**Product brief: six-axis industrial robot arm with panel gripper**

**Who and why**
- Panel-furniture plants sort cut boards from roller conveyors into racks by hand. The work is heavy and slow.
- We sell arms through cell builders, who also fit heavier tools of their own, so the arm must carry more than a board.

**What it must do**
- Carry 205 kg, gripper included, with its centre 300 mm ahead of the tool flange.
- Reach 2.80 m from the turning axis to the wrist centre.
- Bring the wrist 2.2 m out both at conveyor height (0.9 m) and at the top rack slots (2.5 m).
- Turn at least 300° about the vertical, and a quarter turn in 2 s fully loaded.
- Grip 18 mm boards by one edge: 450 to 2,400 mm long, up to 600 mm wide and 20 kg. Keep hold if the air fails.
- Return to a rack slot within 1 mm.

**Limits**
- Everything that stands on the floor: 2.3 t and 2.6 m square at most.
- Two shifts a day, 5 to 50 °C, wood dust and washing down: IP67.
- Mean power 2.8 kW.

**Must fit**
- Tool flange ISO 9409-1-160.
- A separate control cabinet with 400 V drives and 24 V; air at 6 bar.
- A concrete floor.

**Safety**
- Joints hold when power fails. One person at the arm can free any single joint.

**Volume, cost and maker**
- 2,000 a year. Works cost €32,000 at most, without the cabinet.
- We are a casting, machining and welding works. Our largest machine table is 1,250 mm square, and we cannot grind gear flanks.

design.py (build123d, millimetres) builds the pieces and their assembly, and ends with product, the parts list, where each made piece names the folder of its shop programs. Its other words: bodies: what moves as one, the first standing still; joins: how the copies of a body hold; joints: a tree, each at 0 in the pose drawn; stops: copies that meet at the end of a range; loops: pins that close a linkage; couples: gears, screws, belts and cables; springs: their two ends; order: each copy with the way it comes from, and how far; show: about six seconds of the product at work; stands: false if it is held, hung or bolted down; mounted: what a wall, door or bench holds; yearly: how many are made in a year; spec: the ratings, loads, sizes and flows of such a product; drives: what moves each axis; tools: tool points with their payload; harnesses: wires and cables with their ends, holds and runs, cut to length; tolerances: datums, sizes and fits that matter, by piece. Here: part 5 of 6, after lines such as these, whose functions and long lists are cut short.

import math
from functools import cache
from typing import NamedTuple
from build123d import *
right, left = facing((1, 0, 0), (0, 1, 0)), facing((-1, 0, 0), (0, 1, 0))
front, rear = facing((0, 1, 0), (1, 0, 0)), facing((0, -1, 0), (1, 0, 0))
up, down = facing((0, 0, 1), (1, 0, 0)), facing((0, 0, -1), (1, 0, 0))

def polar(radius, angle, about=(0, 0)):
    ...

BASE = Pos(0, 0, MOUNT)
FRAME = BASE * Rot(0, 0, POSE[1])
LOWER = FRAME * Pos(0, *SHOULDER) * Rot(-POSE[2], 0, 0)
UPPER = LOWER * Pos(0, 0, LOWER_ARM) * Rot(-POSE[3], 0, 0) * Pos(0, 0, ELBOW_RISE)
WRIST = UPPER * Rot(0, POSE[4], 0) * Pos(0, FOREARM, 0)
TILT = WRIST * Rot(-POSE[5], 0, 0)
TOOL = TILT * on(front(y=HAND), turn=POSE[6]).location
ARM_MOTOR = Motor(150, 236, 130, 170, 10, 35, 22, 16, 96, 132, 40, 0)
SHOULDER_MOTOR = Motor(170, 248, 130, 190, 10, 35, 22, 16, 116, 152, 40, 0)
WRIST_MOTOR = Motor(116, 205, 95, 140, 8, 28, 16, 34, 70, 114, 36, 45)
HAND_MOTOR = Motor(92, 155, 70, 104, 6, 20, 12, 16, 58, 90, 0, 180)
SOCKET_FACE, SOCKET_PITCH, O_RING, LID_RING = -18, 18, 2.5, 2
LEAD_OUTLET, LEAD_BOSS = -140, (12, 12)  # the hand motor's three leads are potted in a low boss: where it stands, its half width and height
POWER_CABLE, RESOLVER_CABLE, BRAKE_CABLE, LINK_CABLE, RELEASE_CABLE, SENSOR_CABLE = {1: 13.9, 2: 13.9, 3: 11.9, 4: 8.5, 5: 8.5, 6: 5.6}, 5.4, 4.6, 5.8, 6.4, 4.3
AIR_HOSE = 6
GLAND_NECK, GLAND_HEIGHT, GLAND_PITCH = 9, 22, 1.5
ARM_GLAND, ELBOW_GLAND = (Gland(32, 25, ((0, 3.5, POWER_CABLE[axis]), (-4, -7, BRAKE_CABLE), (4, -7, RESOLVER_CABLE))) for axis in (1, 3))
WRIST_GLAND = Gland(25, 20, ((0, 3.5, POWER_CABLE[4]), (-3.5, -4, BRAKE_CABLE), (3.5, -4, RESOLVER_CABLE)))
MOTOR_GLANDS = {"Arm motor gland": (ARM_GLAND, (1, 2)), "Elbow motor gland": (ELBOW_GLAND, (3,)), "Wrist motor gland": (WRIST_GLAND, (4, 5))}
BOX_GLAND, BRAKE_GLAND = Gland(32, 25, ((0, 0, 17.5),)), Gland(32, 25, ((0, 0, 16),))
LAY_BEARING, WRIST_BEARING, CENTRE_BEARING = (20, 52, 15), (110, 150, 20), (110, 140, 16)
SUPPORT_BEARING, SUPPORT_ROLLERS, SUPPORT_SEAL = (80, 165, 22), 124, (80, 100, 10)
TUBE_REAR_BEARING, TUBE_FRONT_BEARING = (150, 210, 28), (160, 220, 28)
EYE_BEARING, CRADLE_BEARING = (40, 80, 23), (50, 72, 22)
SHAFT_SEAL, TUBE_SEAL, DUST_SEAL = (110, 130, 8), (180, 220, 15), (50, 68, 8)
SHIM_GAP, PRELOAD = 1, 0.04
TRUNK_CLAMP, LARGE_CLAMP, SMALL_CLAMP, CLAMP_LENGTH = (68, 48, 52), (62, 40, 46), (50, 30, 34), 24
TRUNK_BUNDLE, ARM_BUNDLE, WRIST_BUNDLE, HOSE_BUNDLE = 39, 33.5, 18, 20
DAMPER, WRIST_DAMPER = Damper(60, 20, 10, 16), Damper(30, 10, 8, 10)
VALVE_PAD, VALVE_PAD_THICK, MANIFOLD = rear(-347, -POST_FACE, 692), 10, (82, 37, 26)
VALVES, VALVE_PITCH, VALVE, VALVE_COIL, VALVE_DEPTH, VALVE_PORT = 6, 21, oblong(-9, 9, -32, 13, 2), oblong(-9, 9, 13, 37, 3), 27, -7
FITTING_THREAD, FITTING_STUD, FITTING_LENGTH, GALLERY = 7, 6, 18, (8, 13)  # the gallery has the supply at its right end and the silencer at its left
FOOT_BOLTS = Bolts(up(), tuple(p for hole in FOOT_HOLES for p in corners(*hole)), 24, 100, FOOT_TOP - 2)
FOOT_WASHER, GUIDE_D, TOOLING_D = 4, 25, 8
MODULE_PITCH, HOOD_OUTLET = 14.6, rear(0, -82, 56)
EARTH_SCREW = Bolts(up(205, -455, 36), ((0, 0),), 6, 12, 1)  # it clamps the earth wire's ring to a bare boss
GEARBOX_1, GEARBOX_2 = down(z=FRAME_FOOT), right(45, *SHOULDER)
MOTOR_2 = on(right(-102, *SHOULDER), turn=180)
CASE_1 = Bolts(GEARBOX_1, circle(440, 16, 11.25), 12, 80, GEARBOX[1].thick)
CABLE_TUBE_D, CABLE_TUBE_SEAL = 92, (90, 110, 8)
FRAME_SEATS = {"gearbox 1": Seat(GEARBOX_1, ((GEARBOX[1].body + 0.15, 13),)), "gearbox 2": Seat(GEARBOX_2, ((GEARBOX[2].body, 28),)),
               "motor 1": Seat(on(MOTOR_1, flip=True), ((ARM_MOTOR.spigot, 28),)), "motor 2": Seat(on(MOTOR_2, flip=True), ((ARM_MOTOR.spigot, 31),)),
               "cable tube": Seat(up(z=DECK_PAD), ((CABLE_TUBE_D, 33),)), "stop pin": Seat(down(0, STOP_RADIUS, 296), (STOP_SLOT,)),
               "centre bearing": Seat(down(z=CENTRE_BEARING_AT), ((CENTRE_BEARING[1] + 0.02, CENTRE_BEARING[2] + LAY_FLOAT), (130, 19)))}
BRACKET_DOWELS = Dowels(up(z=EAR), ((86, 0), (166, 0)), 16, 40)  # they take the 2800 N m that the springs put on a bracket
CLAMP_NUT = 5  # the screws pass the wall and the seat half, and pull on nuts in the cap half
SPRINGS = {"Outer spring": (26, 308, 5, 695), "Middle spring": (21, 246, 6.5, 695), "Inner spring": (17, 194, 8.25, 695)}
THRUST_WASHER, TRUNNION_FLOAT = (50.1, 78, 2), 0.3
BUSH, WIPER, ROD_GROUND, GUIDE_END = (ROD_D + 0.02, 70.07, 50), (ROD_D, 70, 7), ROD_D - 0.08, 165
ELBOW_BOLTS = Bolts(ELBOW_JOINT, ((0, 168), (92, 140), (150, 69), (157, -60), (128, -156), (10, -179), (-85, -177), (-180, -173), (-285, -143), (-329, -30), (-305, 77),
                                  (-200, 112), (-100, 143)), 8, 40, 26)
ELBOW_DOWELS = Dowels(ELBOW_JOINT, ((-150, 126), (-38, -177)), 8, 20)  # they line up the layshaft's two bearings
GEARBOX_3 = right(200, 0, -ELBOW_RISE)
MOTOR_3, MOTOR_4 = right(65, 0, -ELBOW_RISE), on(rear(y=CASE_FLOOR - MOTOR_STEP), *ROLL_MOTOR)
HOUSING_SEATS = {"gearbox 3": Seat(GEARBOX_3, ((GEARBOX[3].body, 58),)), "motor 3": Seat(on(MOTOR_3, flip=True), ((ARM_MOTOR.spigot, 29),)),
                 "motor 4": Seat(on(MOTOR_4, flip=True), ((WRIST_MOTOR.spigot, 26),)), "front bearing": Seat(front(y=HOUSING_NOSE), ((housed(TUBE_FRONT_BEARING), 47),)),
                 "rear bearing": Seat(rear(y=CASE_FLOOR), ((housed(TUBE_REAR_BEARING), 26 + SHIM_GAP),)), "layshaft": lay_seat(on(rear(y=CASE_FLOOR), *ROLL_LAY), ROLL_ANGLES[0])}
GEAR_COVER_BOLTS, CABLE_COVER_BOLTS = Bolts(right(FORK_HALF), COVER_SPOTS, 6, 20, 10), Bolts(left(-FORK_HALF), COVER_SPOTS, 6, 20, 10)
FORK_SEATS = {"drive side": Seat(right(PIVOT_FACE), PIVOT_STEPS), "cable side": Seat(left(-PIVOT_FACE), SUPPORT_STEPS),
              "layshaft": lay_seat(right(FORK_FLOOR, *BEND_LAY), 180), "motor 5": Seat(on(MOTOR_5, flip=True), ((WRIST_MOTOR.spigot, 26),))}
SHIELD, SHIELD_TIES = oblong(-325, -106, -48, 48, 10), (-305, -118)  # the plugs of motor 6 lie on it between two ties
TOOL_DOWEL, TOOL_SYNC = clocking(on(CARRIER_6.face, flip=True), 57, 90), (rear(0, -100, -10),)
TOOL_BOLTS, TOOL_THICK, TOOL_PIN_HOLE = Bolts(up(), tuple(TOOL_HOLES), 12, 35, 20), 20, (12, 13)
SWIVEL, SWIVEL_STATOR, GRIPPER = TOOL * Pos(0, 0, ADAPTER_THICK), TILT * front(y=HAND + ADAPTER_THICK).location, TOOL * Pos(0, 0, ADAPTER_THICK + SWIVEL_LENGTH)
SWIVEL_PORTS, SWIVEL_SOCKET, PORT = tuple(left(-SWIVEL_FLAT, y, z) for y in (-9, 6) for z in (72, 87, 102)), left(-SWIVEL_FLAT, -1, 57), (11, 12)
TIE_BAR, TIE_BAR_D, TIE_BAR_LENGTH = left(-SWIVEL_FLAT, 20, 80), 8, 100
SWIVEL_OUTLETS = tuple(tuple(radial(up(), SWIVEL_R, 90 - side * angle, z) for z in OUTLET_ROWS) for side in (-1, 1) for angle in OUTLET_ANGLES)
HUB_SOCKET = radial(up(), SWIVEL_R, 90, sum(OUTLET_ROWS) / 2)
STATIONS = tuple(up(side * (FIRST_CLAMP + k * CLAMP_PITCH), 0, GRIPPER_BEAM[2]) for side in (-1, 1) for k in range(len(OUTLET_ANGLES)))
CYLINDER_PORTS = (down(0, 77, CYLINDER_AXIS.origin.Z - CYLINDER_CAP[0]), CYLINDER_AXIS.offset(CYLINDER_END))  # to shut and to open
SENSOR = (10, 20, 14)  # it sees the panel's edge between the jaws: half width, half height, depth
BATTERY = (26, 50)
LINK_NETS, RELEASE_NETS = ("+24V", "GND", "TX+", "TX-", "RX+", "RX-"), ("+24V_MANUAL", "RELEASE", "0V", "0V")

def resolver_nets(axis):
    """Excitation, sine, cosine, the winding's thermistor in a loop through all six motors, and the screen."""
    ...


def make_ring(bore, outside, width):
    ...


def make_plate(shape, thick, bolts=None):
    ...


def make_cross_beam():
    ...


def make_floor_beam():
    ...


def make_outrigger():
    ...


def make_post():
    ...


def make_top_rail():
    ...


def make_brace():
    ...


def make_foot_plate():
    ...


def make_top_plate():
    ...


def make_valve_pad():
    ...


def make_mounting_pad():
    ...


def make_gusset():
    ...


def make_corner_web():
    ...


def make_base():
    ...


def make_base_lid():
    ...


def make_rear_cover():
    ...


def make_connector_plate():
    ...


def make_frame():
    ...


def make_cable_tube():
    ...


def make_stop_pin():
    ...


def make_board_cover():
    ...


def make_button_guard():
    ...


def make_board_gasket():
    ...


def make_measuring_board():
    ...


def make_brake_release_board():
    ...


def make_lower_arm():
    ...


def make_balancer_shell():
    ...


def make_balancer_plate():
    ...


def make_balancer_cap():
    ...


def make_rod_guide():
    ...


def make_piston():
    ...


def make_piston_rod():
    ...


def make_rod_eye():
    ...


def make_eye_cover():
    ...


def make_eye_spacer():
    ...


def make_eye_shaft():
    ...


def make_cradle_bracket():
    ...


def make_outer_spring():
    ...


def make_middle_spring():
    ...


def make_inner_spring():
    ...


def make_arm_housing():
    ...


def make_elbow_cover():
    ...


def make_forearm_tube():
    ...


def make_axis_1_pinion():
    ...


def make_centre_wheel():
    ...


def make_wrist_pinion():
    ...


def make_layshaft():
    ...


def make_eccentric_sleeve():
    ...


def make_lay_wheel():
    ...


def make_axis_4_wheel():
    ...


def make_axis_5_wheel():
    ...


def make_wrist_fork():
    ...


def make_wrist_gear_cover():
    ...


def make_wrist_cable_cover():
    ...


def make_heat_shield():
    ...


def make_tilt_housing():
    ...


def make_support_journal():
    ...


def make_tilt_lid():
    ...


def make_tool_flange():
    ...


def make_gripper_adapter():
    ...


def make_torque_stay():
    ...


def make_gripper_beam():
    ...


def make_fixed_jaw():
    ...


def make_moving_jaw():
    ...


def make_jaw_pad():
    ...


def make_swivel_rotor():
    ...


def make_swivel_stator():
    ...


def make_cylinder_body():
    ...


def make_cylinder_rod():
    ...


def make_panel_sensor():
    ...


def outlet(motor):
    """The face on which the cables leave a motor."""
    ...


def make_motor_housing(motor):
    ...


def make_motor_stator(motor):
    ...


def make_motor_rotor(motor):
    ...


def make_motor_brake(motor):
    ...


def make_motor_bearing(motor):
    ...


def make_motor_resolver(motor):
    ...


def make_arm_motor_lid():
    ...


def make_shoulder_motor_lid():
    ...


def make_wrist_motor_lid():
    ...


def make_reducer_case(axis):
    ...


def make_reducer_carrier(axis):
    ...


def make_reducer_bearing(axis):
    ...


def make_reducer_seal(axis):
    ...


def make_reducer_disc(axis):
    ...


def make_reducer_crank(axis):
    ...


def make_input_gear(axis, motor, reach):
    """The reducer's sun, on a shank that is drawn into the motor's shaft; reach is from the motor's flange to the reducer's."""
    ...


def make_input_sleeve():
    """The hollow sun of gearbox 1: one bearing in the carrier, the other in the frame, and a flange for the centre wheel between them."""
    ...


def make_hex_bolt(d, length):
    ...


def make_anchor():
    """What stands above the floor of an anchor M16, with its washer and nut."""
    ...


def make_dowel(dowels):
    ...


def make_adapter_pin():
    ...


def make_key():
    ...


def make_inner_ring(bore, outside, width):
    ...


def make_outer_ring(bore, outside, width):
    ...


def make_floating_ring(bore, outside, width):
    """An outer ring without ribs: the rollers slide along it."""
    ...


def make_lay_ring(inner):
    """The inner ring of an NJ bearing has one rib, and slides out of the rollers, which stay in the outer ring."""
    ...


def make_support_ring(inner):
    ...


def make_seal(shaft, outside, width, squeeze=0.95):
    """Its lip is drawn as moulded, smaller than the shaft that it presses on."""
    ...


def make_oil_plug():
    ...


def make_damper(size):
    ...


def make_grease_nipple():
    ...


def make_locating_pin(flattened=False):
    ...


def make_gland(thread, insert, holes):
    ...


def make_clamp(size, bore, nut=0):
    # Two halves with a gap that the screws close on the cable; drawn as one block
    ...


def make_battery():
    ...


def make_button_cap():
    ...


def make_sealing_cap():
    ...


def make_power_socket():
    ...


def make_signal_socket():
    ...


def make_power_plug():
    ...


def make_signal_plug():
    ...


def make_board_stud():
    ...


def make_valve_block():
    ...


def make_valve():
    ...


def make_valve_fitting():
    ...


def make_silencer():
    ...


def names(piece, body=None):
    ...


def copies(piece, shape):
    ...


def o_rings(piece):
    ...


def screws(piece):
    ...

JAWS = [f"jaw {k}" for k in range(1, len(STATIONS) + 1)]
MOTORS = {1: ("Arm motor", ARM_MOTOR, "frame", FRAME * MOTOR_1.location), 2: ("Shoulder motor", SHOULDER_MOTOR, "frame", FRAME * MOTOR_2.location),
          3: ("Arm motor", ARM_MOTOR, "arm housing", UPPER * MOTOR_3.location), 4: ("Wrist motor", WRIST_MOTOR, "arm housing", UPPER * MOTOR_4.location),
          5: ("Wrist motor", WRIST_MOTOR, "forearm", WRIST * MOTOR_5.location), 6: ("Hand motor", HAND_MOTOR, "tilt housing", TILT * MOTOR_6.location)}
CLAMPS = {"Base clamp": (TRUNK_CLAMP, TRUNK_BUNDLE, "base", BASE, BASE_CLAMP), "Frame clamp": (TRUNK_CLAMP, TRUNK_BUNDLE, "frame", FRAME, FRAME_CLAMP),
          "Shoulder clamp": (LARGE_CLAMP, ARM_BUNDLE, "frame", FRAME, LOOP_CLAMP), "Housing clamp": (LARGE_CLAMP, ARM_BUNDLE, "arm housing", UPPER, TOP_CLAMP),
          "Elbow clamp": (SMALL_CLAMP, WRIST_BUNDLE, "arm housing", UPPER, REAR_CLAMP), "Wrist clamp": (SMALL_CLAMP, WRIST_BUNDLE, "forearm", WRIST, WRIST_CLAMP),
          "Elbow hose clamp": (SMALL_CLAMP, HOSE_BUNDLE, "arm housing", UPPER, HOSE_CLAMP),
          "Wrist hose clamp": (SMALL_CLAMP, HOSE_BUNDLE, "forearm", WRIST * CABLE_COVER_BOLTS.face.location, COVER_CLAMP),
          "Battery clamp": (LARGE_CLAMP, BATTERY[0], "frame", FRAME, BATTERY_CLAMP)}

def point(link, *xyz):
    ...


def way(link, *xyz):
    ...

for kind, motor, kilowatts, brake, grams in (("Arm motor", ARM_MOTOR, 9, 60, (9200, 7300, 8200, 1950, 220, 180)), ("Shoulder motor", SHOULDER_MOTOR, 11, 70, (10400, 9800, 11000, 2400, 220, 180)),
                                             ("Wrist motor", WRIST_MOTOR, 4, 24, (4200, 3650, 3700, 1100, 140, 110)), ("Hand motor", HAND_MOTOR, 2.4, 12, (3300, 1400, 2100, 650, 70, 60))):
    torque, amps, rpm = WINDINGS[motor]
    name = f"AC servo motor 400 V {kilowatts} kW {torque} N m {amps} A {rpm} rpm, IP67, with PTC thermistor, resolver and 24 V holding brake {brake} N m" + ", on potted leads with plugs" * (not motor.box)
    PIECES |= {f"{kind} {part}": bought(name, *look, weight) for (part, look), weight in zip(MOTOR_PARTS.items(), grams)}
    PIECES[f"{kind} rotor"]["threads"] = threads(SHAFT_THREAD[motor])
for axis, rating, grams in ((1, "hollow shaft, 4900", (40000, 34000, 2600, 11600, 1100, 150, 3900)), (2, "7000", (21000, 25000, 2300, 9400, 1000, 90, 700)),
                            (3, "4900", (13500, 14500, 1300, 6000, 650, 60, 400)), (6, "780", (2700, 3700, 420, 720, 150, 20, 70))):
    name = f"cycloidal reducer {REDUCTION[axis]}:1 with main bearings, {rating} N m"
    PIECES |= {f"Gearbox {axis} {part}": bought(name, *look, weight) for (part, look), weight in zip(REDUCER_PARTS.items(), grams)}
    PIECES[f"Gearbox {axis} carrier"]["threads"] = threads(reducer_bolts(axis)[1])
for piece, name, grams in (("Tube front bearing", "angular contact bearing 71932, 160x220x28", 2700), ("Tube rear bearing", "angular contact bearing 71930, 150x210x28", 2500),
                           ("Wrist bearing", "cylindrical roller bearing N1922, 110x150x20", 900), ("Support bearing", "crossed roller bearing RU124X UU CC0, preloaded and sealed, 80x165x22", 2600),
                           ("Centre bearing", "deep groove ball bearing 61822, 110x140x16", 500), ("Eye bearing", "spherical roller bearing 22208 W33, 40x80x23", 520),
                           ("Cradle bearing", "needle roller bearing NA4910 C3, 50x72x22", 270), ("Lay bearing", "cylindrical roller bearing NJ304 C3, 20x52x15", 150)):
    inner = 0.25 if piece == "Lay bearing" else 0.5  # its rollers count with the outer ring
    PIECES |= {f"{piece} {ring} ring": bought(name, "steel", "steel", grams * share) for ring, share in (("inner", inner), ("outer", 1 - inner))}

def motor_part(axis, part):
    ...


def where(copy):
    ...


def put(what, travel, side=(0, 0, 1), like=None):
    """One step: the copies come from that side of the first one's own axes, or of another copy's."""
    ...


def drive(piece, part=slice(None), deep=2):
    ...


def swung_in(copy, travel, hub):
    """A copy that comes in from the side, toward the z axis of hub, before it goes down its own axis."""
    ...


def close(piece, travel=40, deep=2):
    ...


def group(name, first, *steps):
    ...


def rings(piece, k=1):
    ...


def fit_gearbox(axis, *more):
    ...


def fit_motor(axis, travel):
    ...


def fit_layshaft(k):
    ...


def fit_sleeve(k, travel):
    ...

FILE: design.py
def fit_cradle(k):
    return [group(f"cradle {k}", f"Cradle bracket-{k}", put(f"Dust seal-{k + 2}", 15, -1), put(rings("Cradle bearing", k), 45), put(f"Grease nipple-{k + 1}", 8)),
            put(f"Thrust washer-{k}", 50), put(f"@cradle {k}", 60, like=f"Cradle bracket-{k}"), drive("Cradle screw", slice(4 * k - 4, 4 * k)), put(f"Sealing cap-{k}", 12)]


def fit_jaws(k):
    pair = slice(2 * k - 2, 2 * k)
    return [group(f"cylinder {k}", [f"Cylinder body-{k}", f"Cylinder rod-{k}"], put(f"Moving jaw-{k}", 30, (0, -1, 0)), drive("Moving jaw screw", pair), put(f"Jaw pad-{2 * k}", 10)),
            put(f"@cylinder {k}", 180, like=f"Cylinder body-{k}"), drive("Cylinder screw", slice(4 * k - 4, 4 * k)),
            group(f"fixed jaw {k}", f"Fixed jaw-{k}", put(f"Jaw pad-{2 * k - 1}", 10)), put(f"@fixed jaw {k}", 120, like=f"Fixed jaw-{k}"), drive("Fixed jaw screw", pair)]


def in_arm(k, along):
    return {"put": [f"Arm clamp-{k}"], "path": [way(LOWER, -36, 0, 0), way(LOWER, 0, -0.25 * abs(along), along), way(LOWER, 200, 0, 0)]}


ORDER = [
    {"put": names("Foot plate")},
    *(put(names(piece), 200, like="Top plate-1") for piece in ("Cross beam", "Floor beam", "Outrigger", "Gusset", "Corner web", "Post")),
    *(put(copy, 200) for piece in ("Brace", "Top rail") for copy in names(piece)), *(put(names(piece), 60) for piece in ("Top plate", "Mounting pad", "Floor anchor")),
    put("Valve pad-1", 20), drive("Levelling screw"), put(["Round locating pin-1", "Flattened locating pin-1"], 20),
    group("turret", "Frame-1", put(["Box gland-1", "Brake gland-1"], 200), *(put(dowel, 24) for dowel in names("Cradle dowel")),
          *fit_gearbox(1, *close("Centre wheel", 60), put(rings("Centre bearing"), 20), put("Cable tube seal-1", 14, -1)),
          group("foot", "Base-1", put("Drain O-ring-1", 10)), put("@foot", 200, -1, "Base-1"), drive("Gearbox 1 carrier screw"), put("Cable tube-1", 280)),
    put("@turret", 100, like="Base-1"), *(swung_in(copy, 105, BASE) for piece in ("Base washer", "Base bolt") for copy in names(piece)),
    put("Stop pin-1", 90, (0, 1, 0)), drive("Stop pin screw"),
    *fit_motor(1, 110), *fit_gearbox(2), group("lower arm", "Lower arm-1", put(names("Clocking dowel", "lower arm"), 14), *(put(damper, 20) for damper in names("Damper"))),
    put("@lower arm", 300, (1, 0, 0), "Lower arm-1"), drive("Gearbox 2 carrier screw"), *fit_motor(2, 140),
    group("upper arm", "Arm housing-1", put(rings("Tube front bearing"), 60, -1), put("Tube seal-1", 20, -1),
          group("tube", "Forearm tube-1", put("Clocking dowel-3", 110)), put("@tube", 520, like="Forearm tube-1"), put(rings("Tube rear bearing"), 130, -1),
          put("Tube shim-1", 110, -1), *fit_sleeve(1, 90), *close("Axis 4 wheel", 110), *fit_layshaft(1),
          group("elbow cover", "Elbow cover-1", put("Shaft seal-1", 40), *fit_sleeve(2, 40)), put(names("Cover dowel", "arm housing"), 14),
          put("@elbow cover", 60, like="Elbow cover-1"), drive("Elbow cover screw"), *fit_gearbox(3)),
    put("@upper arm", 200, (-1, 0, 0), "Arm housing-1"), drive("Gearbox 3 carrier screw"), *fit_motor(3, 90), *fit_motor(4, 90),
    group("wrist", "Wrist fork-1", put("Shaft seal-2", 70), put("Support seal-1", 70), put("Wrist bearing outer ring-1", 60), put(rings("Support bearing"), 60), drive("Outer ring screw"),
          *fit_sleeve(3, 60),
          # The leads of motor 6 go ahead of it, through the pocket and out of the side; the journal is slid over them
          group("tilt unit", "Tilt housing-1", *fit_gearbox(6), *close("Torque stay"), *fit_motor(6, 200), *close("Tilt lid"), *(put(damper, 12) for damper in names("Wrist damper"))),
          put("@tilt unit", 280, (0, 1, 0), "Tilt housing-1"), put("Clocking dowel-5", 70), group("tilt wheel", "Axis 5 wheel-1", put("Wrist bearing inner ring-1", 45, -1, "Axis 5 wheel-1")),
          put("@tilt wheel", 80, like="Axis 5 wheel-1"), drive("Axis 5 wheel screw"), *close("Support journal", 80), drive("Inner ring screw"),
          *fit_layshaft(2), *fit_motor(5, 330), put(names("Cover dowel", "forearm"), 14),
          group("gear cover", "Wrist gear cover-1", *fit_sleeve(4, 60)), put("@gear cover", 60, like="Wrist gear cover-1"), drive("Wrist gear cover screw"),
          group("tool disc", "Tool flange-1", put("Clocking dowel-6", 14)), put("@tool disc", 160, like="Tool flange-1"), drive("Gearbox 6 carrier screw"), put("Clocking dowel-4", 14)),
    put("@wrist", 40, (0, 1, 0), "Wrist fork-1"), *(swung_in(copy, 55, WRIST * rear().location) for copy in names("Wrist screw")),
    group("balancer", "Balancer shell-1", group("guide", "Rod guide-1", put("Guide bush-1", 55, -1), put("Guide bush-2", 65, -1), put("Rod wiper-1", 12)),
          put("@guide", 230, like="Rod guide-1"), drive("Rod guide screw"),
          put([f"{spring}-1" for spring in SPRINGS], 500, -1), group("piston", "Piston rod-1", put("Piston-1", 20, -1), drive("Piston screw")), put("@piston", 600, -1, "Piston-1"),
          *close("Balancer plate"),
          group("eye", "Rod eye-1", put(rings("Eye bearing"), 45), put("Eye cover-1", 20), put("Dust seal-1", 12, -1), put("Dust seal-2", 12, -1), put("Eye spacer-1", 20), put("Eye spacer-2", 20),
                put("Grease nipple-1", 8)),
          put("@eye", 50, like="Rod eye-1")),

    # Two jack screws in the plate set the eye to the arm; they come out before the cap goes on
    put("@balancer", 500, (0, -0.2, -1), "Balancer shell-1"), *close("Eye shaft", 200), *fit_cradle(1), *fit_cradle(2), *close("Balancer cap"),
    drive("Earth screw", deep=170), *close("Connector plate"), *close("Power socket"), *close("Signal socket"), put(["Power plug-1", "Signal plug-1"], 30),
    put(["Valve block-1", "Silencer-1", *names("Valve"), *names("Valve coil")], 40), drive("Valve block screw"), put(names("Valve fitting"), 10),
    group("swivel", "Gripper adapter-1", put("Adapter pin-1", 14), put("Clocking dowel-7", 14), put(["Swivel rotor-1", "Swivel stator-1"], 14), drive("Swivel screw")),
    put("@swivel", 130, like="Gripper adapter-1"), *(swung_in(copy, TOOL_BOLTS.length + 2, TOOL) for copy in names("Gripper adapter screw")), drive("Swivel stator screw"),
    group("gripper", "Gripper beam-1", put("Clocking dowel-8", 14), *close("Panel sensor"), *(step for k in range(1, len(JAWS) + 1) for step in fit_jaws(k))),
    put("@gripper", 40, like="Gripper beam-1"), drive("Gripper beam screw"),
    *(put(copy, 12) for piece in MOTOR_GLANDS for copy in names(piece)),
    *(step for piece in CLAMPS if piece not in ("Battery clamp", "Wrist hose clamp") for step in close(piece, 45, 110 if piece == "Base clamp" else 2)),
    in_arm(1, -260), in_arm(2, 280), drive("Arm clamp screw"),
    group("battery", "Battery clamp-1", put("Battery-1", 45)), put("@battery", 140, like="Battery clamp-1"), drive("Battery clamp screw"),
    group("boards", "Board cover-1", put(names("Board stud"), 10), put(names("Button cap"), 12), put(["Measuring board-1", "Brake release board-1"], 30), drive("Board screw")),
    put("Board gasket-1", 10), put("@boards", 45, like="Board cover-1"), drive("Board cover screw"), *close("Button guard", 12, 36),
    *(step for axis in range(1, 6) for step in (put(motor_part(axis, "lid O-ring"), 55), put(motor_part(axis, "lid"), 55), drive("Motor lid screw", slice(4 * axis - 4, 4 * axis), 50))),
    *close("Heat shield"), *close("Wrist cable cover"), *close("Wrist hose clamp"), *close("Rear cover"), put("Base lid-1", 20), drive("Base lid screw"),
    *(put(plug, 12) for plug in names("Oil plug"))]


GEAR_CENTRES = 0.06


def gear_seats(joint, *seats):
    """The seats of a gear train: the joint face is datum A, the first seat datum B, and the others stand within a close zone to them."""
    skins, (x, y) = [point(seat.face.location, seat.steps[0][0] / 2, 0, -4) for seat in seats], joint.spots[0]
    beside = polar(joint.d, math.degrees(math.atan2(y, x)) + 90, (x, y))
    return {"general": "ISO 2768-mK", "datums": [point(joint.face.location, *beside, 0), skins[0]], "features": [{"at": at, "position": GEAR_CENTRES, "ra": 1.6} for at in skins[1:]]}


TOLERANCES = {"Frame": gear_seats(CASE_1, *map(FRAME_SEATS.get, ("gearbox 1", "centre bearing", "motor 1"))),
              "Arm housing": gear_seats(ELBOW_BOLTS, *map(HOUSING_SEATS.get, ("rear bearing", "front bearing", "layshaft", "motor 4"))),
              "Wrist fork": gear_seats(GEAR_COVER_BOLTS, *FORK_SEATS.values())}


# ================================================================ Wiring
# The controller, with its drives and its stop circuit, stands in a cabinet of its own and feeds these rails:
#   400 V three-phase from one drive for each axis, with the currents below: power cable, power socket, one screened cable to each motor, its screen clamped in socket and gland
#   RELEASE and +24V_MANUAL, 24 V 4.3 A: power cable, power socket, brake release board, one two-core cable to each brake; without current the brakes hold. In a power cut a battery in the cabinet feeds +24V_MANUAL alone
#   +24V, 24 V 0.1 A, and the RS-422 link: signal cable, signal socket, measuring board, one cable of four pairs to each motor's resolver and thermistor, its screen on the board's ground
#   VBAT, 3.6 V: the battery keeps the measuring board's turn counts
#   24 V 0.3 A for the valves: valve cable; air at 6 bar: supply hose, valve block, six hoses in the arm, swivel, cylinders. The inner, middle and outer pair of clamps each have a valve that shuts and one that opens
#   The panel sensor is fed by the valve block's input, through the swivel's slip ring
# By axis: mm2, amps at the rated torque, brake amps
MOTOR_LEADS = {1: (6, 17.5, 0.86), 2: (6, 21.5, 0.86), 3: (4, 16.3, 0.86), 4: (1.5, 6.8, 0.6), 5: (1.5, 8.4, 0.6), 6: (0.5, 4.6, 0.46)}
# The power socket's modules: place in the frame, contacts, and what one contact is rated for in A and mm2. The wrist's three motors share two modules
MODULES = {"power 1": (-2.5, 4, 40, 6), "power 2": (-1.5, 4, 40, 6), "power 3": (-0.5, 4, 40, 6), "wrist power": (1, 12, 16, 4), "brake supply": (2.5, 6, 16, 4)}
HOSE, SENSOR_LEAD = {"kind": "white PU hose 6x4", "d": AIR_HOSE}, {"kind": "black ready-made robot sensor cable", "d": SENSOR_CABLE, "amps": 0.1}
POWER_PLUGS = {ARM_MOTOR: ("Powerpole 2x2", {"mm2": 6}), SHOULDER_MOTOR: ("Powerpole 2x2", {"mm2": 6}), WRIST_MOTOR: ("Mega-Fit 2x2", {})}
BOX_LEADS = {ARM_MOTOR: 84, SHOULDER_MOTOR: 94, WRIST_MOTOR: 69}
PHASES, PAIRS = {"U": "brown", "V": "black", "W": "grey", "PE": "green-yellow"}, ("white", "brown", "green", "yellow", "grey", "pink", "blue", "red", "screen")
RESOLVER_PLUGS = {"frame resolvers": "J2", "elbow resolvers": "J3", "wrist resolvers": "J5"}


def end(copy, by, at, out, row=(1, 0, 0), **more):
    """Where a cable ends on a copy, in that copy's own axes."""
    link = where(more.get("drawn", copy))
    return {"on": copy, "by": by, "at": point(link, *at), "out": way(link, *out), "row": way(link, *row), **more}


def clamped(copy, size=LARGE_CLAMP):
    return {"by": copy, "at": point(where(copy), 0, 0, size[1] / 2), "along": way(where(copy), 0, 1, 0)}


def breakout(link, at, along):
    return {"at": point(link, *at), "along": way(link, *along)}


def through_gland(copy, x=0, y=0):
    return {"by": copy, **breakout(where(copy), (x, y, (GLAND_HEIGHT - GLAND_NECK) / 2), (0, 0, 1))}


def led(link, *spots):
    return [point(link, *spot) for spot in spots]


def single(name, after, cable, first, last, *run):
    return {"name": name, "after": after, "ends": {"a": first, "b": last}, "runs": [["a", *run, "b"]], "cables": [{**cable, "from": "a", "to": "b"}]}


def to_duct(y, z):
    return {"by": "open", "at": [-500, y, z], "out": [1, 0, 0]}


def port(copy, face, by="fitting", length=PORT[1], **more):
    return end(copy, by, face.offset(length).origin, face.z_dir, face.x_dir, **more)


def clamp_hose(k, way_of_air):
    """From the swivel's hub along the beam to a cylinder; a left and a right one mirror each other."""
    side, (length, *spots) = math.copysign(1, STATIONS[k].origin.X), CLAMP_HOSES[k % len(CLAMP_HOSES)][way_of_air]
    return single(f"Clamp {k + 1} {('shut', 'open')[way_of_air]}", "Gripper beam screw-1", HOSE, port("Swivel rotor-1", SWIVEL_OUTLETS[k][way_of_air]),
                  port(f"Cylinder body-{k + 1}", CYLINDER_PORTS[way_of_air]), length, *led(GRIPPER, *((side * x, y, z) for x, y, z in spots)))


ENDS = {**{name: end("Connector plate-1", f"heavy-duty {pins}", (0, slot * MODULE_PITCH, -14), (0, 0, -1), drawn="Power socket-1", amps=amps, mm2=mm2, fitted_in_place=True,
                     keyed="lettered like its place in the frame")
           for name, (slot, pins, amps, mm2) in MODULES.items()},
        "socket earth": end("Power socket-1", "ferrule", (10, -52, -14), (0, 0, -1)),
        "signal": end("Connector plate-1", "M23 12", (0, 0, -14), (0, 0, -1), drawn="Signal socket-1", fitted_in_place=True),
        "earth": end("Earth screw-1", "ring M6", (0, 0, -EARTH_SCREW.grip), (-0.6, -0.8, 0), (0, 0, 1)),
        **{name: {"board": "Measuring board-1", "ref": ref, "keyed": f"coding pin {ref}"} for name, ref in RESOLVER_PLUGS.items()}, "link": {"board": "Measuring board-1", "ref": "J1"},
        **{name: {"board": "Brake release board-1", "ref": ref} for name, ref in (("release", "J1"), ("brakes", "J2"))}}
SHIELD_HOLDS = [{"tie": "Heat shield-1", **breakout(where("Heat shield-1"), (tie, 0, 7.5), (1, 0, 0))} for tie in SHIELD_TIES]
HOLDS = {**{piece: clamped(f"{piece}-1", size) for piece, (size, *_) in CLAMPS.items() if piece != "Battery clamp"}, **{copy: clamped(copy) for copy in names("Arm clamp")},
         "box": breakout(BASE, (0, -420, 76), (0, 1, 0)), "column": breakout(FRAME, (0, 128, 504), (0, 1, 0)),
         "box gland": through_gland("Box gland-1"), "fan": breakout(where("Box gland-1"), (0, 0, -20), (0, 0, 1)), "brake gland": through_gland("Brake gland-1"),
         "crown": breakout(UPPER, (-90, 208, 140), (-0.9, -0.1, -0.4)), "flank": breakout(UPPER, (-160, 162, -30), (0, 0, -1)),
         "shield": SHIELD_HOLDS[0], "valves": breakout(Pos(), (-256, -622, 718), (0.75, -0.4, 0.5)),
         "swivel": {"tie": "Swivel stator-1", **breakout(SWIVEL_STATOR * TIE_BAR.location, (-(TIE_BAR_D + HOSE_BUNDLE) / 2, 0, TIE_BAR_LENGTH - 12), (0, 0, 1))}}
HOLDS["Wrist hose clamp"]["after"] = "Wrist hose clamp-1"
# Axis 1 winds and unwinds a loop that lies round it in the base
SWING_LOOP = ((-100, -215, 60), (-205, -80, 50), (-190, 100, 45), (-60, 195, 40), (75, 165, 35), (120, 65, 45), (0, 0, 190), (0, 0, 400))
SLEEVED = [["box", 48, "Base clamp"], ["Base clamp", 1400, *led(BASE, *SWING_LOOP), "Frame clamp"], ["Frame clamp", 31, "column"],
           ["column", 360, *led(FRAME, (-45, 172, 520), (-105, 125, 530), (-165, 55, 570)), "gland 1"],
           ["column", 635, *led(FRAME, (-45, 170, 495), (-105, 125, 500), (-180, 70, 530), (-275, 70, 650), (-318, 140, 765)), "gland 2"],
           ["column", 565, *led(FRAME, (55, 186, 488), (140, 160, 462), (205, 90, 448), (255, 38, 445), (312, 45, 445)), "Shoulder clamp"],
           ["Shoulder clamp", 685, *led(LOWER, (335, 0, 0), (310, 75, 170)), "Arm clamp-1"], ["Arm clamp-1", 716, "Arm clamp-2"],
           ["Arm clamp-2", 1045, *led(LOWER, (355, 45, 1150), (410, 20, 1280)), *led(UPPER, (430, 20, 10), (250, 205, 145)), "Housing clamp"],
           ["Housing clamp", 146, "crown"], ["crown", 280, *led(UPPER, (-150, 150, 110), (-170, 60, 45)), "gland 4"], ["crown", 205, "flank"],
           ["flank", 198, *led(UPPER, (-153, 160, -165)), "gland 3"], ["flank", 425, *led(UPPER, (-188, 110, -130), (-198, 0, -180)), "Elbow clamp"],
           ["Elbow clamp", 1406, *led(UPPER, (-180, -260, -190), (-100, -325, -95), (-20, -280, -20), (0, -150, 0)), "Wrist clamp"], ["Wrist clamp", 101, "gland 5"],
           ["Wrist clamp", 210, *led(WRIST, (-55, -372, 32), (-112, -350, 15)), "shield"]]
RUNS = [*({"via": run, "cover": "braid"} for run in SLEEVED), *([name, 255 - 10 * (name == "power 3"), "box"] for name in MODULES), ["signal", 300, "box"], ["socket earth", 135, "earth"],
        ["column", 128, "box gland"], ["box gland", 26.5, "fan"], *(["fan", length, name] for name, length in zip(("link", *RESOLVER_PLUGS), (125, 115, 105, 115))),
        ["column", 135, "brake gland"], *(["brake gland", 170, name] for name in ("release", "brakes")),
        # The gripper's lines cross axis 4 in a hanging loop that winds round the forearm, and axis 5 in a bow beside the wrist
        *({"via": run, "cover": "white spiral"} for run in (["crown", 185, *led(UPPER, (-140, 200, 80)), "Elbow hose clamp"],
                                                            ["Elbow hose clamp", 1726, *led(UPPER, (-205, 490, -380), (-235, 860, -600), (-220, 975, -270)), "Wrist hose clamp"],
                                                            ["Wrist hose clamp", 480, *led(WRIST, (-250, 110, 10), (-255, 230, 85)), "swivel"])),
        {"via": ["valves", 470, [-190, -660, 805], [-135, -630, 862], [-100, -545, 868], "box"], "cover": "grey spiral"}, ["sensor input", 135, "valves"], ["swivel", 64, "slip ring"]]
# The hoses of the inner, middle and outer clamp that shut and open it: length and way
CLAMP_HOSES = (((215, (55, 112, -30), (125, 105, -40)), (330, (55, 170, 5), (110, 255, 40))),
               ((300, (110, 100, -45), (220, 100, -48)), (480, (110, 170, -12), (205, 320, 25))),
               ((400, (140, 72, -50), (320, 95, -58)), (640, (170, 160, -14), (300, 370, 20))))
WIRES = [["PE", "socket earth.1", "earth.1", "6 mm2 green-yellow"]]
CABLES = [{"kind": "6x0.25 screened robot cable, twisted pairs", "d": LINK_CABLE, "from": "signal", "to": "link",
           "cores": [[net, str(pin), str(pin), colour, 0.1] for pin, (net, colour) in enumerate(zip(LINK_NETS, PAIRS), 1)]},
          {"kind": "4x0.75 robot cable", "d": RELEASE_CABLE, "from": "brake supply", "to": "release",
           "cores": [[net, str(pin), str(pin), colour, 4.3 if pin < 3 else 2.2] for pin, (net, colour) in enumerate(zip(RELEASE_NETS, ("red", "orange", "blue", "black")), 1)]}]
ENDS |= {"sensor input": port("Valve block-1", up(73, 0, MANIFOLD[2]), "M8 3", 0), "slip ring": port("Swivel stator-1", SWIVEL_SOCKET, "M8 3", 0)}
CABLES.append({**SENSOR_LEAD, "from": "sensor input", "to": "slip ring"})
for k, (face, tail) in enumerate(zip(SWIVEL_PORTS, (80, 80, 85, 79, 79, 81)), 1):
    ENDS |= {f"valve {k}": port(f"Valve-{k}", up(), length=FITTING_LENGTH, drawn=f"Valve fitting-{k}"), f"passage {k}": port("Swivel stator-1", face)}
    RUNS += [[f"valve {k}", 245 - 21 * k, "valves"], ["swivel", tail, f"passage {k}"]]
    CABLES.append({**HOSE, "from": f"valve {k}", "to": f"passage {k}"})
HAND_ENDS, HAND_RUNS, HAND_CABLES = {}, [], []
GLAND_OF = {axis: (copy, gland) for piece, (gland, axes) in MOTOR_GLANDS.items() for axis, copy in zip(axes, names(piece))}
for axis, (_, motor, *_) in MOTORS.items():
    mm2, amps, brake_amps = MOTOR_LEADS[axis]
    mouth, housing = outlet(motor).location, motor_part(axis, "housing")
    leads = {f"motor {axis}": {"kind": f"4x{mm2} screened robot cable 600 V", "d": POWER_CABLE[axis], "from": f"power {axis}" if axis < 4 else "wrist power",
                               "cores": [[phase if phase == "PE" else f"{phase}{axis}", str(4 * max(axis - 4, 0) + pin), str(pin), colour, amps * (phase != "PE")]
                                         for pin, (phase, colour) in enumerate(PHASES.items(), 1)]},
             f"brake {axis}": {"kind": "2x0.34 robot cable", "d": BRAKE_CABLE, "from": "brakes",
                               "cores": [[f"BRAKE{axis}", str(axis), "1", "red", brake_amps], ["0V", str(axis + 6), "2", "blue", brake_amps]]},
             f"resolver {axis}": {"kind": "8x0.14 screened robot cable, twisted pairs", "d": RESOLVER_CABLE, "from": list(RESOLVER_PLUGS)[(axis - 1) // 2],
                                  "cores": [[net, str((axis - 1) % 2 * len(PAIRS) + pin), str(pin), colour, 0.02] for pin, (net, colour) in enumerate(zip(resolver_nets(axis), PAIRS), 1)]}}
    CABLES += [{**cable, "to": name} for name, cable in leads.items()]
    if motor.box:  # the braid ends before the gland. The plugs pass its hole one by one, and its halves then close round the cables
        copy, gland = GLAND_OF[axis]
        HOLDS[f"gland {axis}"] = breakout(where(copy), (0, 0, GLAND_HEIGHT + 20), (0, 0, 1))
        for name, side, (by, rating), (x, y, _) in zip(leads, (0, -1, 1), (POWER_PLUGS[motor], ("Micro-Fit 2x1", {}), ("Micro-Fit 2x5", {})), gland.holes):
            HOLDS[f"{name} seal"] = through_gland(copy, x, y)
            ENDS[name] = end(housing, by, point(mouth, side * SOCKET_PITCH, 0, SOCKET_FACE - motor.flats / 2), way(mouth, 0, 0, 1), way(mouth, 1, 0, 0), **rating)
            RUNS.append([f"gland {axis}", 36 + abs(side), f"{name} seal", BOX_LEADS[motor] + 11 * abs(side), name])
    else:  # the hand motor's own leads end in sealed plugs, which are screwed together in the open under the wrist's cable cover
        HAND_ENDS["outlet"] = end(housing, "lead", point(mouth, 0, LEAD_BOSS[0], 6.5), way(mouth, 0, 1, 0), way(mouth, 1, 0, 0), pitch=1)
        for (name, cable), side, by, tail, first in zip(leads.items(), (0, -1, 1), ("M12 power 4", "M8 3", "M12 12"), (48, 70, 59), (0, 4, 6)):
            at = (sum(SHIELD_TIES) / 2, side * 19, 11.5)
            ENDS[name] = end("Heat shield-1", by, at, (-1, 0, 0), (0, 1, 0), mates=f"Hand motor leads.{name}")
            HAND_ENDS[name] = end("Heat shield-1", by, at, (1, 0, 0), (0, 1, 0), mates=f"Arm.{name}", after="Heat shield screw-1")
            RUNS.append(["shield", tail, name])
            HAND_RUNS.append(["tie", tail, name])
            HAND_CABLES.append({**cable, "from": "outlet", "to": name, "cores": [[net, str(first + int(pin)), pin, *rest] for net, _, pin, *rest in cable["cores"]]})
HAND_RUNS.append({"via": ["outlet", 475, *led(TILT, (-60, 2, 0), (-90, 9, 0)), *led(WRIST, (-135, 5, -3), (-160, 45, -10), (-160, 72, 35), (-155, 25, 75), (-142, -50, 45)), "tie"], "cover": "braid"})

HARNESSES = [
    {"name": "Arm", "after": "Gripper beam screw-1", "ends": ENDS, "holds": HOLDS, "runs": RUNS, "wires": WIRES, "cables": CABLES},
    {"name": "Hand motor leads", "after": "Motor 6 screw-1", "ends": HAND_ENDS, "holds": {"tie": SHIELD_HOLDS[1] | {"after": "Heat shield screw-1"}},
     "runs": HAND_RUNS, "cables": HAND_CABLES},
    {"name": "Battery lead", "after": "Battery clamp screw-1",
     "ends": {"cell": end("Battery-1", "lead", (0, 0, -BATTERY[1] / 2), (0, 0, -1)), "board": {"board": "Measuring board-1", "ref": "J4"}},
     "runs": [["cell", 190, *led(FRAME, (-135, 205, 445), (-150, 180, 480)), "board"]], "wires": [["VBAT", "cell.1", "board.1", "AWG24 red", 0.05], ["GND", "cell.2", "board.2", "AWG24 black", 0.05]]},
    single("Power cable", "Power plug-1", {"kind": "grey ready-made motor cable", "d": 24, "amps": MOTOR_LEADS[2][2]},
           end("Power socket-1", "heavy-duty 30", HOOD_OUTLET.origin, HOOD_OUTLET.z_dir, drawn="Power plug-1", amps=40), to_duct(-1015, 33), 1250, [110, -750, 500], [-90, -920, 190], [-300, -1010, 50]),
    single("Signal cable", "Signal plug-1", {"kind": "grey ready-made signal cable", "d": 11, "amps": 0.1},
           end("Signal socket-1", "M23 12", (0, 0, 76), (0, 0, 1), drawn="Signal plug-1"), to_duct(-1040, 27), 1380, [215, -765, 760], [130, -830, 430], [-70, -960, 140], [-300, -1038, 35]),
    single("Air supply", "Valve block screw-1", {"kind": "blue PU hose 12x8", "d": 12}, port("Valve block-1", right(MANIFOLD[0], *GALLERY), length=0), to_duct(-1058, 27),
           1720, [-140, -470, 715], [80, -525, 712], [270, -620, 600], [230, -790, 380], [-20, -990, 120], [-300, -1056, 33]),
    single("Valve cable", "Valve block screw-1", {"kind": "grey ready-made valve cable", "d": 7, "amps": 0.3}, port("Valve block-1", rear(55, -MANIFOLD[1], GALLERY[1]), "M12 8", 0),
           to_duct(-1074, 25), 1170, [-290, -560, 400], [-215, -930, 110], [-300, -1072, 30]),
    *(clamp_hose(k, way_of_air) for k in range(len(STATIONS)) for way_of_air in (0, 1)),
    single("Panel sensor lead", "Gripper beam screw-1", SENSOR_LEAD, port("Swivel rotor-1", HUB_SOCKET, "M8 3", 0), port("Panel sensor-1", front(0, SENSOR[1], SENSOR[2] / 2), "M8 3", 0),
           200, point(GRIPPER, -40, 135, 25))]


if __name__ == "__main__":
    assembly = Compound(children=[
        *copies("Foot plate", make_foot_plate()),  # Foot plate
        *copies("Cross beam", make_cross_beam()),  # Cross beam
        *copies("Floor beam", make_floor_beam()),  # Floor beam
        *copies("Outrigger", make_outrigger()),  # Outrigger
        *copies("Post", make_post()),  # Post
        *copies("Top rail", make_top_rail()),  # Top rail
        *copies("Brace", make_brace()),  # Brace
        *copies("Gusset", make_gusset()),  # Gusset
        *copies("Corner web", make_corner_web()),  # Corner web
        *copies("Top plate", make_top_plate()),  # Top plate
        *copies("Mounting pad", make_mounting_pad()),  # Mounting pad
        *copies("Valve pad", make_valve_pad()),  # Valve pad
        *copies("Floor anchor", make_anchor()),  # Floor anchor
        *screws("Levelling screw"),  # Levelling screw
        *copies("Round locating pin", make_locating_pin()),  # Round locating pin
        *copies("Flattened locating pin", make_locating_pin(flattened=True)),  # Flattened locating pin
        *copies("Base", make_base()),  # Base
        *o_rings("Drain O-ring"),  # Drain O-ring
        *copies("Base washer", make_ring(25, 44, FOOT_WASHER)),  # Base washer
        *copies("Base bolt", make_hex_bolt(FOOT_BOLTS.d, FOOT_BOLTS.length)),  # Base bolt
        *screws("Earth screw"),  # Earth screw
        *copies("Base lid", make_base_lid()),  # Base lid
        *screws("Base lid screw"),  # Base lid screw
        *copies("Rear cover", make_rear_cover()),  # Rear cover
        *screws("Rear cover screw"),  # Rear cover screw
        *copies("Connector plate", make_connector_plate()),  # Connector plate
        *screws("Connector plate screw"),  # Connector plate screw
        *copies("Power socket", make_power_socket()),  # Power socket
        *screws("Power socket screw"),  # Power socket screw
        *copies("Signal socket", make_signal_socket()),  # Signal socket
        *copies("Power plug", make_power_plug()),  # Power plug
        *copies("Signal plug", make_signal_plug()),  # Signal plug
        *copies("Valve block", make_valve_block()),  # Valve block
        *copies("Valve", make_valve()),  # Valve
        *copies("Valve coil", make_plate(VALVE_COIL, VALVE_DEPTH)),  # Valve coil
        *copies("Silencer", make_silencer()),  # Silencer
        *copies("Valve fitting", make_valve_fitting()),  # Valve fitting
        *screws("Signal socket screw"),  # Signal socket screw
        *screws("Valve block screw"),  # Valve block screw
        *copies("Frame", make_frame()),  # Frame
        *copies("Cable tube", make_cable_tube()),  # Cable tube
        *copies("Cable tube seal", make_seal(*CABLE_TUBE_SEAL)),  # Cable tube seal
        *copies("Stop pin", make_stop_pin()),  # Stop pin
        *screws("Stop pin screw"),  # Stop pin screw
        *copies("Centre wheel", make_centre_wheel()),  # Centre wheel
        *screws("Centre wheel screw"),  # Centre wheel screw
        *copies("Centre bearing outer ring", make_outer_ring(*CENTRE_BEARING)),  # Centre bearing outer ring
        *copies("Centre bearing inner ring", make_inner_ring(*CENTRE_BEARING)),  # Centre bearing inner ring
        *copies("Key", make_key()),  # Key
        *copies("Axis 1 pinion", make_axis_1_pinion()),  # Axis 1 pinion
        *copies("Damper", make_damper(DAMPER)),  # Damper
        *copies("Wrist damper", make_damper(WRIST_DAMPER)),  # Wrist damper
        *copies("Clocking dowel", make_dowel(TOOL_DOWEL)),  # Clocking dowel
        *copies("Grease nipple", make_grease_nipple()),  # Grease nipple
        *copies("Oil plug", make_oil_plug()),  # Oil plug
        *copies("Box gland", make_gland(*BOX_GLAND)),  # Box gland
        *copies("Brake gland", make_gland(*BRAKE_GLAND)),  # Brake gland
        *copies("Board gasket", make_board_gasket()),  # Board gasket
        *copies("Board cover", make_board_cover()),  # Board cover
        *screws("Board cover screw"),  # Board cover screw
        *copies("Measuring board", make_measuring_board()),  # Measuring board
        *copies("Brake release board", make_brake_release_board()),  # Brake release board
        *screws("Board screw"),  # Board screw
        *copies("Button cap", make_button_cap()),  # Button cap
        *copies("Board stud", make_board_stud()),  # Board stud
        *copies("Button guard", make_button_guard()),  # Button guard
        *screws("Button guard screw"),  # Button guard screw
        *copies("Battery", make_battery()),  # Battery
        *copies("Lower arm", make_lower_arm()),  # Lower arm
        *copies("Arm clamp", make_clamp(LARGE_CLAMP, ARM_BUNDLE, CLAMP_NUT)),  # Arm clamp
        *screws("Arm clamp screw"),  # Arm clamp screw
        *copies("Eye shaft", make_eye_shaft()),  # Eye shaft
        *screws("Eye shaft screw"),  # Eye shaft screw
        *copies("Eye spacer", make_eye_spacer()),  # Eye spacer
        *copies("Balancer shell", make_balancer_shell()),  # Balancer shell
        *copies("Rod guide", make_rod_guide()),  # Rod guide
        *screws("Rod guide screw"),  # Rod guide screw
        *copies("Guide bush", make_ring(*BUSH)),  # Guide bush
        *copies("Rod wiper", make_seal(*WIPER, 0.5)),  # Rod wiper
        *copies("Thrust washer", make_ring(*THRUST_WASHER)),  # Thrust washer
        *copies("Balancer plate", make_balancer_plate()),  # Balancer plate
        *screws("Balancer plate screw"),  # Balancer plate screw
        *copies("Balancer cap", make_balancer_cap()),  # Balancer cap
        *screws("Balancer cap screw"),  # Balancer cap screw
        *copies("Outer spring", make_outer_spring()),  # Outer spring
        *copies("Middle spring", make_middle_spring()),  # Middle spring
        *copies("Inner spring", make_inner_spring()),  # Inner spring
        *copies("Piston rod", make_piston_rod()),  # Piston rod
        *copies("Piston", make_piston()),  # Piston
        *screws("Piston screw"),  # Piston screw
        *copies("Rod eye", make_rod_eye()),  # Rod eye
        *copies("Eye bearing outer ring", make_outer_ring(*EYE_BEARING)),  # Eye bearing outer ring
        *copies("Eye bearing inner ring", make_inner_ring(*EYE_BEARING)),  # Eye bearing inner ring
        *copies("Eye cover", make_eye_cover()),  # Eye cover
        *copies("Dust seal", make_seal(*DUST_SEAL)),  # Dust seal
        *copies("Cradle bracket", make_cradle_bracket()),  # Cradle bracket
        *screws("Cradle screw"),  # Cradle screw
        *copies("Cradle dowel", make_dowel(BRACKET_DOWELS)),  # Cradle dowel
        *copies("Cradle bearing outer ring", make_outer_ring(*CRADLE_BEARING)),  # Cradle bearing outer ring
        *copies("Cradle bearing inner ring", make_inner_ring(*CRADLE_BEARING)),  # Cradle bearing inner ring
        *copies("Sealing cap", make_sealing_cap()),  # Sealing cap
        *copies("Arm housing", make_arm_housing()),  # Arm housing
        *copies("Elbow cover", make_elbow_cover()),  # Elbow cover
        *screws("Elbow cover screw"),  # Elbow cover screw
        *copies("Cover dowel", make_dowel(ELBOW_DOWELS)),  # Cover dowel
        *copies("Shaft seal", make_seal(*SHAFT_SEAL)),  # Shaft seal
        *copies("Tube seal", make_seal(*TUBE_SEAL)),  # Tube seal
        *copies("Tube front bearing outer ring", make_outer_ring(*TUBE_FRONT_BEARING)),  # Tube front bearing outer ring
        *copies("Tube front bearing inner ring", make_inner_ring(*TUBE_FRONT_BEARING)),  # Tube front bearing inner ring
        *copies("Tube rear bearing outer ring", make_outer_ring(*TUBE_REAR_BEARING)),  # Tube rear bearing outer ring
        *copies("Tube rear bearing inner ring", make_inner_ring(*TUBE_REAR_BEARING)),  # Tube rear bearing inner ring
        *copies("Tube shim", make_ring(150.2, 166, SHIM_GAP + PRELOAD)),  # Tube shim
        *copies("Forearm tube", make_forearm_tube()),  # Forearm tube
        *copies("Axis 4 wheel", make_axis_4_wheel()),  # Axis 4 wheel
        *screws("Axis 4 wheel screw"),  # Axis 4 wheel screw
        *copies("Wrist fork", make_wrist_fork()),  # Wrist fork
        *screws("Wrist screw"),  # Wrist screw
        *copies("Wrist gear cover", make_wrist_gear_cover()),  # Wrist gear cover
        *screws("Wrist gear cover screw"),  # Wrist gear cover screw
        *copies("Wrist cable cover", make_wrist_cable_cover()),  # Wrist cable cover
        *screws("Wrist cable cover screw"),  # Wrist cable cover screw
        *copies("Heat shield", make_heat_shield()),  # Heat shield
        *screws("Heat shield screw"),  # Heat shield screw
        *copies("Wrist bearing outer ring", make_floating_ring(*WRIST_BEARING)),  # Wrist bearing outer ring
        *copies("Wrist bearing inner ring", make_inner_ring(*WRIST_BEARING)),  # Wrist bearing inner ring
        *copies("Support bearing outer ring", make_support_ring(inner=False)),  # Support bearing outer ring
        *copies("Support bearing inner ring", make_support_ring(inner=True)),  # Support bearing inner ring
        *screws("Outer ring screw"),  # Outer ring screw
        *screws("Inner ring screw"),  # Inner ring screw
        *copies("Support seal", make_seal(*SUPPORT_SEAL)),  # Support seal
        *copies("Tilt housing", make_tilt_housing()),  # Tilt housing
        *copies("Axis 5 wheel", make_axis_5_wheel()),  # Axis 5 wheel
        *screws("Axis 5 wheel screw"),  # Axis 5 wheel screw
        *copies("Support journal", make_support_journal()),  # Support journal
        *screws("Support journal screw"),  # Support journal screw
        *copies("Tilt lid", make_tilt_lid()),  # Tilt lid
        *screws("Tilt lid screw"),  # Tilt lid screw
        *copies("Tool flange", make_tool_flange()),  # Tool flange
        *copies("Gripper adapter", make_gripper_adapter()),  # Gripper adapter
        *copies("Adapter pin", make_adapter_pin()),  # Adapter pin
        *screws("Gripper adapter screw"),  # Gripper adapter screw
        *copies("Swivel rotor", make_swivel_rotor()),  # Swivel rotor

        *copies("Swivel stator", make_swivel_stator()),  # Swivel stator
        *screws("Swivel screw"),  # Swivel screw
        *screws("Swivel stator screw"),  # Swivel stator screw
        *copies("Torque stay", make_torque_stay()),  # Torque stay
        *screws("Torque stay screw"),  # Torque stay screw
        *copies("Gripper beam", make_gripper_beam()),  # Gripper beam
        *screws("Gripper beam screw"),  # Gripper beam screw
        *copies("Cylinder body", make_cylinder_body()),  # Cylinder body
        *copies("Cylinder rod", make_cylinder_rod()),  # Cylinder rod
        *screws("Cylinder screw"),  # Cylinder screw
        *copies("Fixed jaw", make_fixed_jaw()),  # Fixed jaw
        *screws("Fixed jaw screw"),  # Fixed jaw screw
        *copies("Moving jaw", make_moving_jaw()),  # Moving jaw
        *screws("Moving jaw screw"),  # Moving jaw screw
        *copies("Jaw pad", make_jaw_pad()),  # Jaw pad
        *copies("Panel sensor", make_panel_sensor()),  # Panel sensor
        *screws("Panel sensor screw"),  # Panel sensor screw
        *copies("Layshaft", make_layshaft()),  # Layshaft
        *copies("Lay wheel", make_lay_wheel()),  # Lay wheel
        *copies("Eccentric sleeve", make_eccentric_sleeve()),  # Eccentric sleeve
        *copies("Lay bearing outer ring", make_lay_ring(inner=False)),  # Lay bearing outer ring
        *copies("Lay bearing inner ring", make_lay_ring(inner=True)),  # Lay bearing inner ring
        *copies("Wrist pinion", make_wrist_pinion()),  # Wrist pinion
        *copies("Arm motor housing", make_motor_housing(ARM_MOTOR)),  # Arm motor housing
        *copies("Arm motor stator", make_motor_stator(ARM_MOTOR)),  # Arm motor stator
        *copies("Arm motor rotor", make_motor_rotor(ARM_MOTOR)),  # Arm motor rotor
        *copies("Arm motor brake", make_motor_brake(ARM_MOTOR)),  # Arm motor brake
        *copies("Arm motor resolver", make_motor_resolver(ARM_MOTOR)),  # Arm motor resolver
        *copies("Arm motor bearing", make_motor_bearing(ARM_MOTOR)),  # Arm motor bearing
        *copies("Arm motor lid", make_arm_motor_lid()),  # Arm motor lid
        *o_rings("Arm motor lid O-ring"),  # Arm motor lid O-ring
        *o_rings("Arm motor O-ring"),  # Arm motor O-ring
        *copies("Shoulder motor housing", make_motor_housing(SHOULDER_MOTOR)),  # Shoulder motor housing
        *copies("Shoulder motor stator", make_motor_stator(SHOULDER_MOTOR)),  # Shoulder motor stator
        *copies("Shoulder motor rotor", make_motor_rotor(SHOULDER_MOTOR)),  # Shoulder motor rotor
        *copies("Shoulder motor brake", make_motor_brake(SHOULDER_MOTOR)),  # Shoulder motor brake
        *copies("Shoulder motor resolver", make_motor_resolver(SHOULDER_MOTOR)),  # Shoulder motor resolver
        *copies("Shoulder motor bearing", make_motor_bearing(SHOULDER_MOTOR)),  # Shoulder motor bearing
        *copies("Shoulder motor lid", make_shoulder_motor_lid()),  # Shoulder motor lid
        *o_rings("Shoulder motor lid O-ring"),  # Shoulder motor lid O-ring
        *o_rings("Shoulder motor O-ring"),  # Shoulder motor O-ring
        *copies("Wrist motor housing", make_motor_housing(WRIST_MOTOR)),  # Wrist motor housing
        *copies("Wrist motor stator", make_motor_stator(WRIST_MOTOR)),  # Wrist motor stator
        *copies("Wrist motor rotor", make_motor_rotor(WRIST_MOTOR)),  # Wrist motor rotor
        *copies("Wrist motor brake", make_motor_brake(WRIST_MOTOR)),  # Wrist motor brake
        *copies("Wrist motor resolver", make_motor_resolver(WRIST_MOTOR)),  # Wrist motor resolver
        *copies("Wrist motor bearing", make_motor_bearing(WRIST_MOTOR)),  # Wrist motor bearing
        *copies("Wrist motor lid", make_wrist_motor_lid()),  # Wrist motor lid
        *o_rings("Wrist motor lid O-ring"),  # Wrist motor lid O-ring
        *o_rings("Wrist motor O-ring"),  # Wrist motor O-ring
        *copies("Hand motor housing", make_motor_housing(HAND_MOTOR)),  # Hand motor housing
        *copies("Hand motor stator", make_motor_stator(HAND_MOTOR)),  # Hand motor stator
        *copies("Hand motor rotor", make_motor_rotor(HAND_MOTOR)),  # Hand motor rotor
        *copies("Hand motor brake", make_motor_brake(HAND_MOTOR)),  # Hand motor brake
        *copies("Hand motor resolver", make_motor_resolver(HAND_MOTOR)),  # Hand motor resolver
        *copies("Hand motor bearing", make_motor_bearing(HAND_MOTOR)),  # Hand motor bearing
        *o_rings("Hand motor O-ring"),  # Hand motor O-ring
        *screws("Motor 1 screw"),  # Motor 1 screw
        *screws("Motor 2 screw"),  # Motor 2 screw
        *screws("Motor 3 screw"),  # Motor 3 screw
        *screws("Motor 4 screw"),  # Motor 4 screw
        *screws("Motor 5 screw"),  # Motor 5 screw
        *screws("Motor 6 screw"),  # Motor 6 screw
        *screws("Pinion 1 screw"),  # Pinion 1 screw
        *screws("Pinion 2 screw"),  # Pinion 2 screw
        *screws("Pinion 3 screw"),  # Pinion 3 screw
        *screws("Pinion 4 screw"),  # Pinion 4 screw
        *screws("Pinion 5 screw"),  # Pinion 5 screw
        *screws("Pinion 6 screw"),  # Pinion 6 screw
        *screws("Motor lid screw"),  # Motor lid screw
        *copies("Arm motor gland", make_gland(*ARM_GLAND)),  # Arm motor gland
        *copies("Elbow motor gland", make_gland(*ELBOW_GLAND)),  # Elbow motor gland
        *copies("Wrist motor gland", make_gland(*WRIST_GLAND)),  # Wrist motor gland
        *copies("Gearbox 1 case", make_reducer_case(1)),  # Gearbox 1 case
        *copies("Gearbox 1 carrier", make_reducer_carrier(1)),  # Gearbox 1 carrier
        *copies("Gearbox 1 main bearing", make_reducer_bearing(1)),  # Gearbox 1 main bearing
        *copies("Gearbox 1 seal", make_reducer_seal(1)),  # Gearbox 1 seal
        *o_rings("Gearbox 1 O-ring"),  # Gearbox 1 O-ring
        *copies("Gearbox 1 cycloid disc", make_reducer_disc(1)),  # Gearbox 1 cycloid disc
        *copies("Gearbox 1 crankshaft", make_reducer_crank(1)),  # Gearbox 1 crankshaft
        *copies("Gearbox 1 input gear", make_input_sleeve()),  # Gearbox 1 input gear
        *copies("Gearbox 1 sun bearing", make_ring(CENTRE_BEARING[0] + 0.06, *CENTRE_BEARING[1:])),  # Gearbox 1 sun bearing
        *screws("Gearbox 1 case screw"),  # Gearbox 1 case screw
        *screws("Gearbox 1 carrier screw"),  # Gearbox 1 carrier screw
        *copies("Gearbox 2 case", make_reducer_case(2)),  # Gearbox 2 case
        *copies("Gearbox 2 carrier", make_reducer_carrier(2)),  # Gearbox 2 carrier
        *copies("Gearbox 2 main bearing", make_reducer_bearing(2)),  # Gearbox 2 main bearing
        *copies("Gearbox 2 seal", make_reducer_seal(2)),  # Gearbox 2 seal
        *o_rings("Gearbox 2 O-ring"),  # Gearbox 2 O-ring
        *copies("Gearbox 2 cycloid disc", make_reducer_disc(2)),  # Gearbox 2 cycloid disc
        *copies("Gearbox 2 crankshaft", make_reducer_crank(2)),  # Gearbox 2 crankshaft
        *copies("Gearbox 2 input gear", make_input_gear(2, SHOULDER_MOTOR, (GEARBOX_2.origin - MOTOR_2.origin).length)),  # Gearbox 2 input gear
        *screws("Gearbox 2 case screw"),  # Gearbox 2 case screw
        *screws("Gearbox 2 carrier screw"),  # Gearbox 2 carrier screw
        *copies("Gearbox 3 case", make_reducer_case(3)),  # Gearbox 3 case
        *copies("Gearbox 3 carrier", make_reducer_carrier(3)),  # Gearbox 3 carrier
        *copies("Gearbox 3 main bearing", make_reducer_bearing(3)),  # Gearbox 3 main bearing
        *copies("Gearbox 3 seal", make_reducer_seal(3)),  # Gearbox 3 seal
        *o_rings("Gearbox 3 O-ring"),  # Gearbox 3 O-ring
        *copies("Gearbox 3 cycloid disc", make_reducer_disc(3)),  # Gearbox 3 cycloid disc
        *copies("Gearbox 3 crankshaft", make_reducer_crank(3)),  # Gearbox 3 crankshaft
        *copies("Gearbox 3 input gear", make_input_gear(3, ARM_MOTOR, (GEARBOX_3.origin - MOTOR_3.origin).length)),  # Gearbox 3 input gear
        *screws("Gearbox 3 case screw"),  # Gearbox 3 case screw
        *screws("Gearbox 3 carrier screw"),  # Gearbox 3 carrier screw
        *copies("Gearbox 6 case", make_reducer_case(6)),  # Gearbox 6 case
        *copies("Gearbox 6 carrier", make_reducer_carrier(6)),  # Gearbox 6 carrier
        *copies("Gearbox 6 main bearing", make_reducer_bearing(6)),  # Gearbox 6 main bearing
        *copies("Gearbox 6 seal", make_reducer_seal(6)),  # Gearbox 6 seal
        *o_rings("Gearbox 6 O-ring"),  # Gearbox 6 O-ring
        *copies("Gearbox 6 cycloid disc", make_reducer_disc(6)),  # Gearbox 6 cycloid disc
        *copies("Gearbox 6 crankshaft", make_reducer_crank(6)),  # Gearbox 6 crankshaft
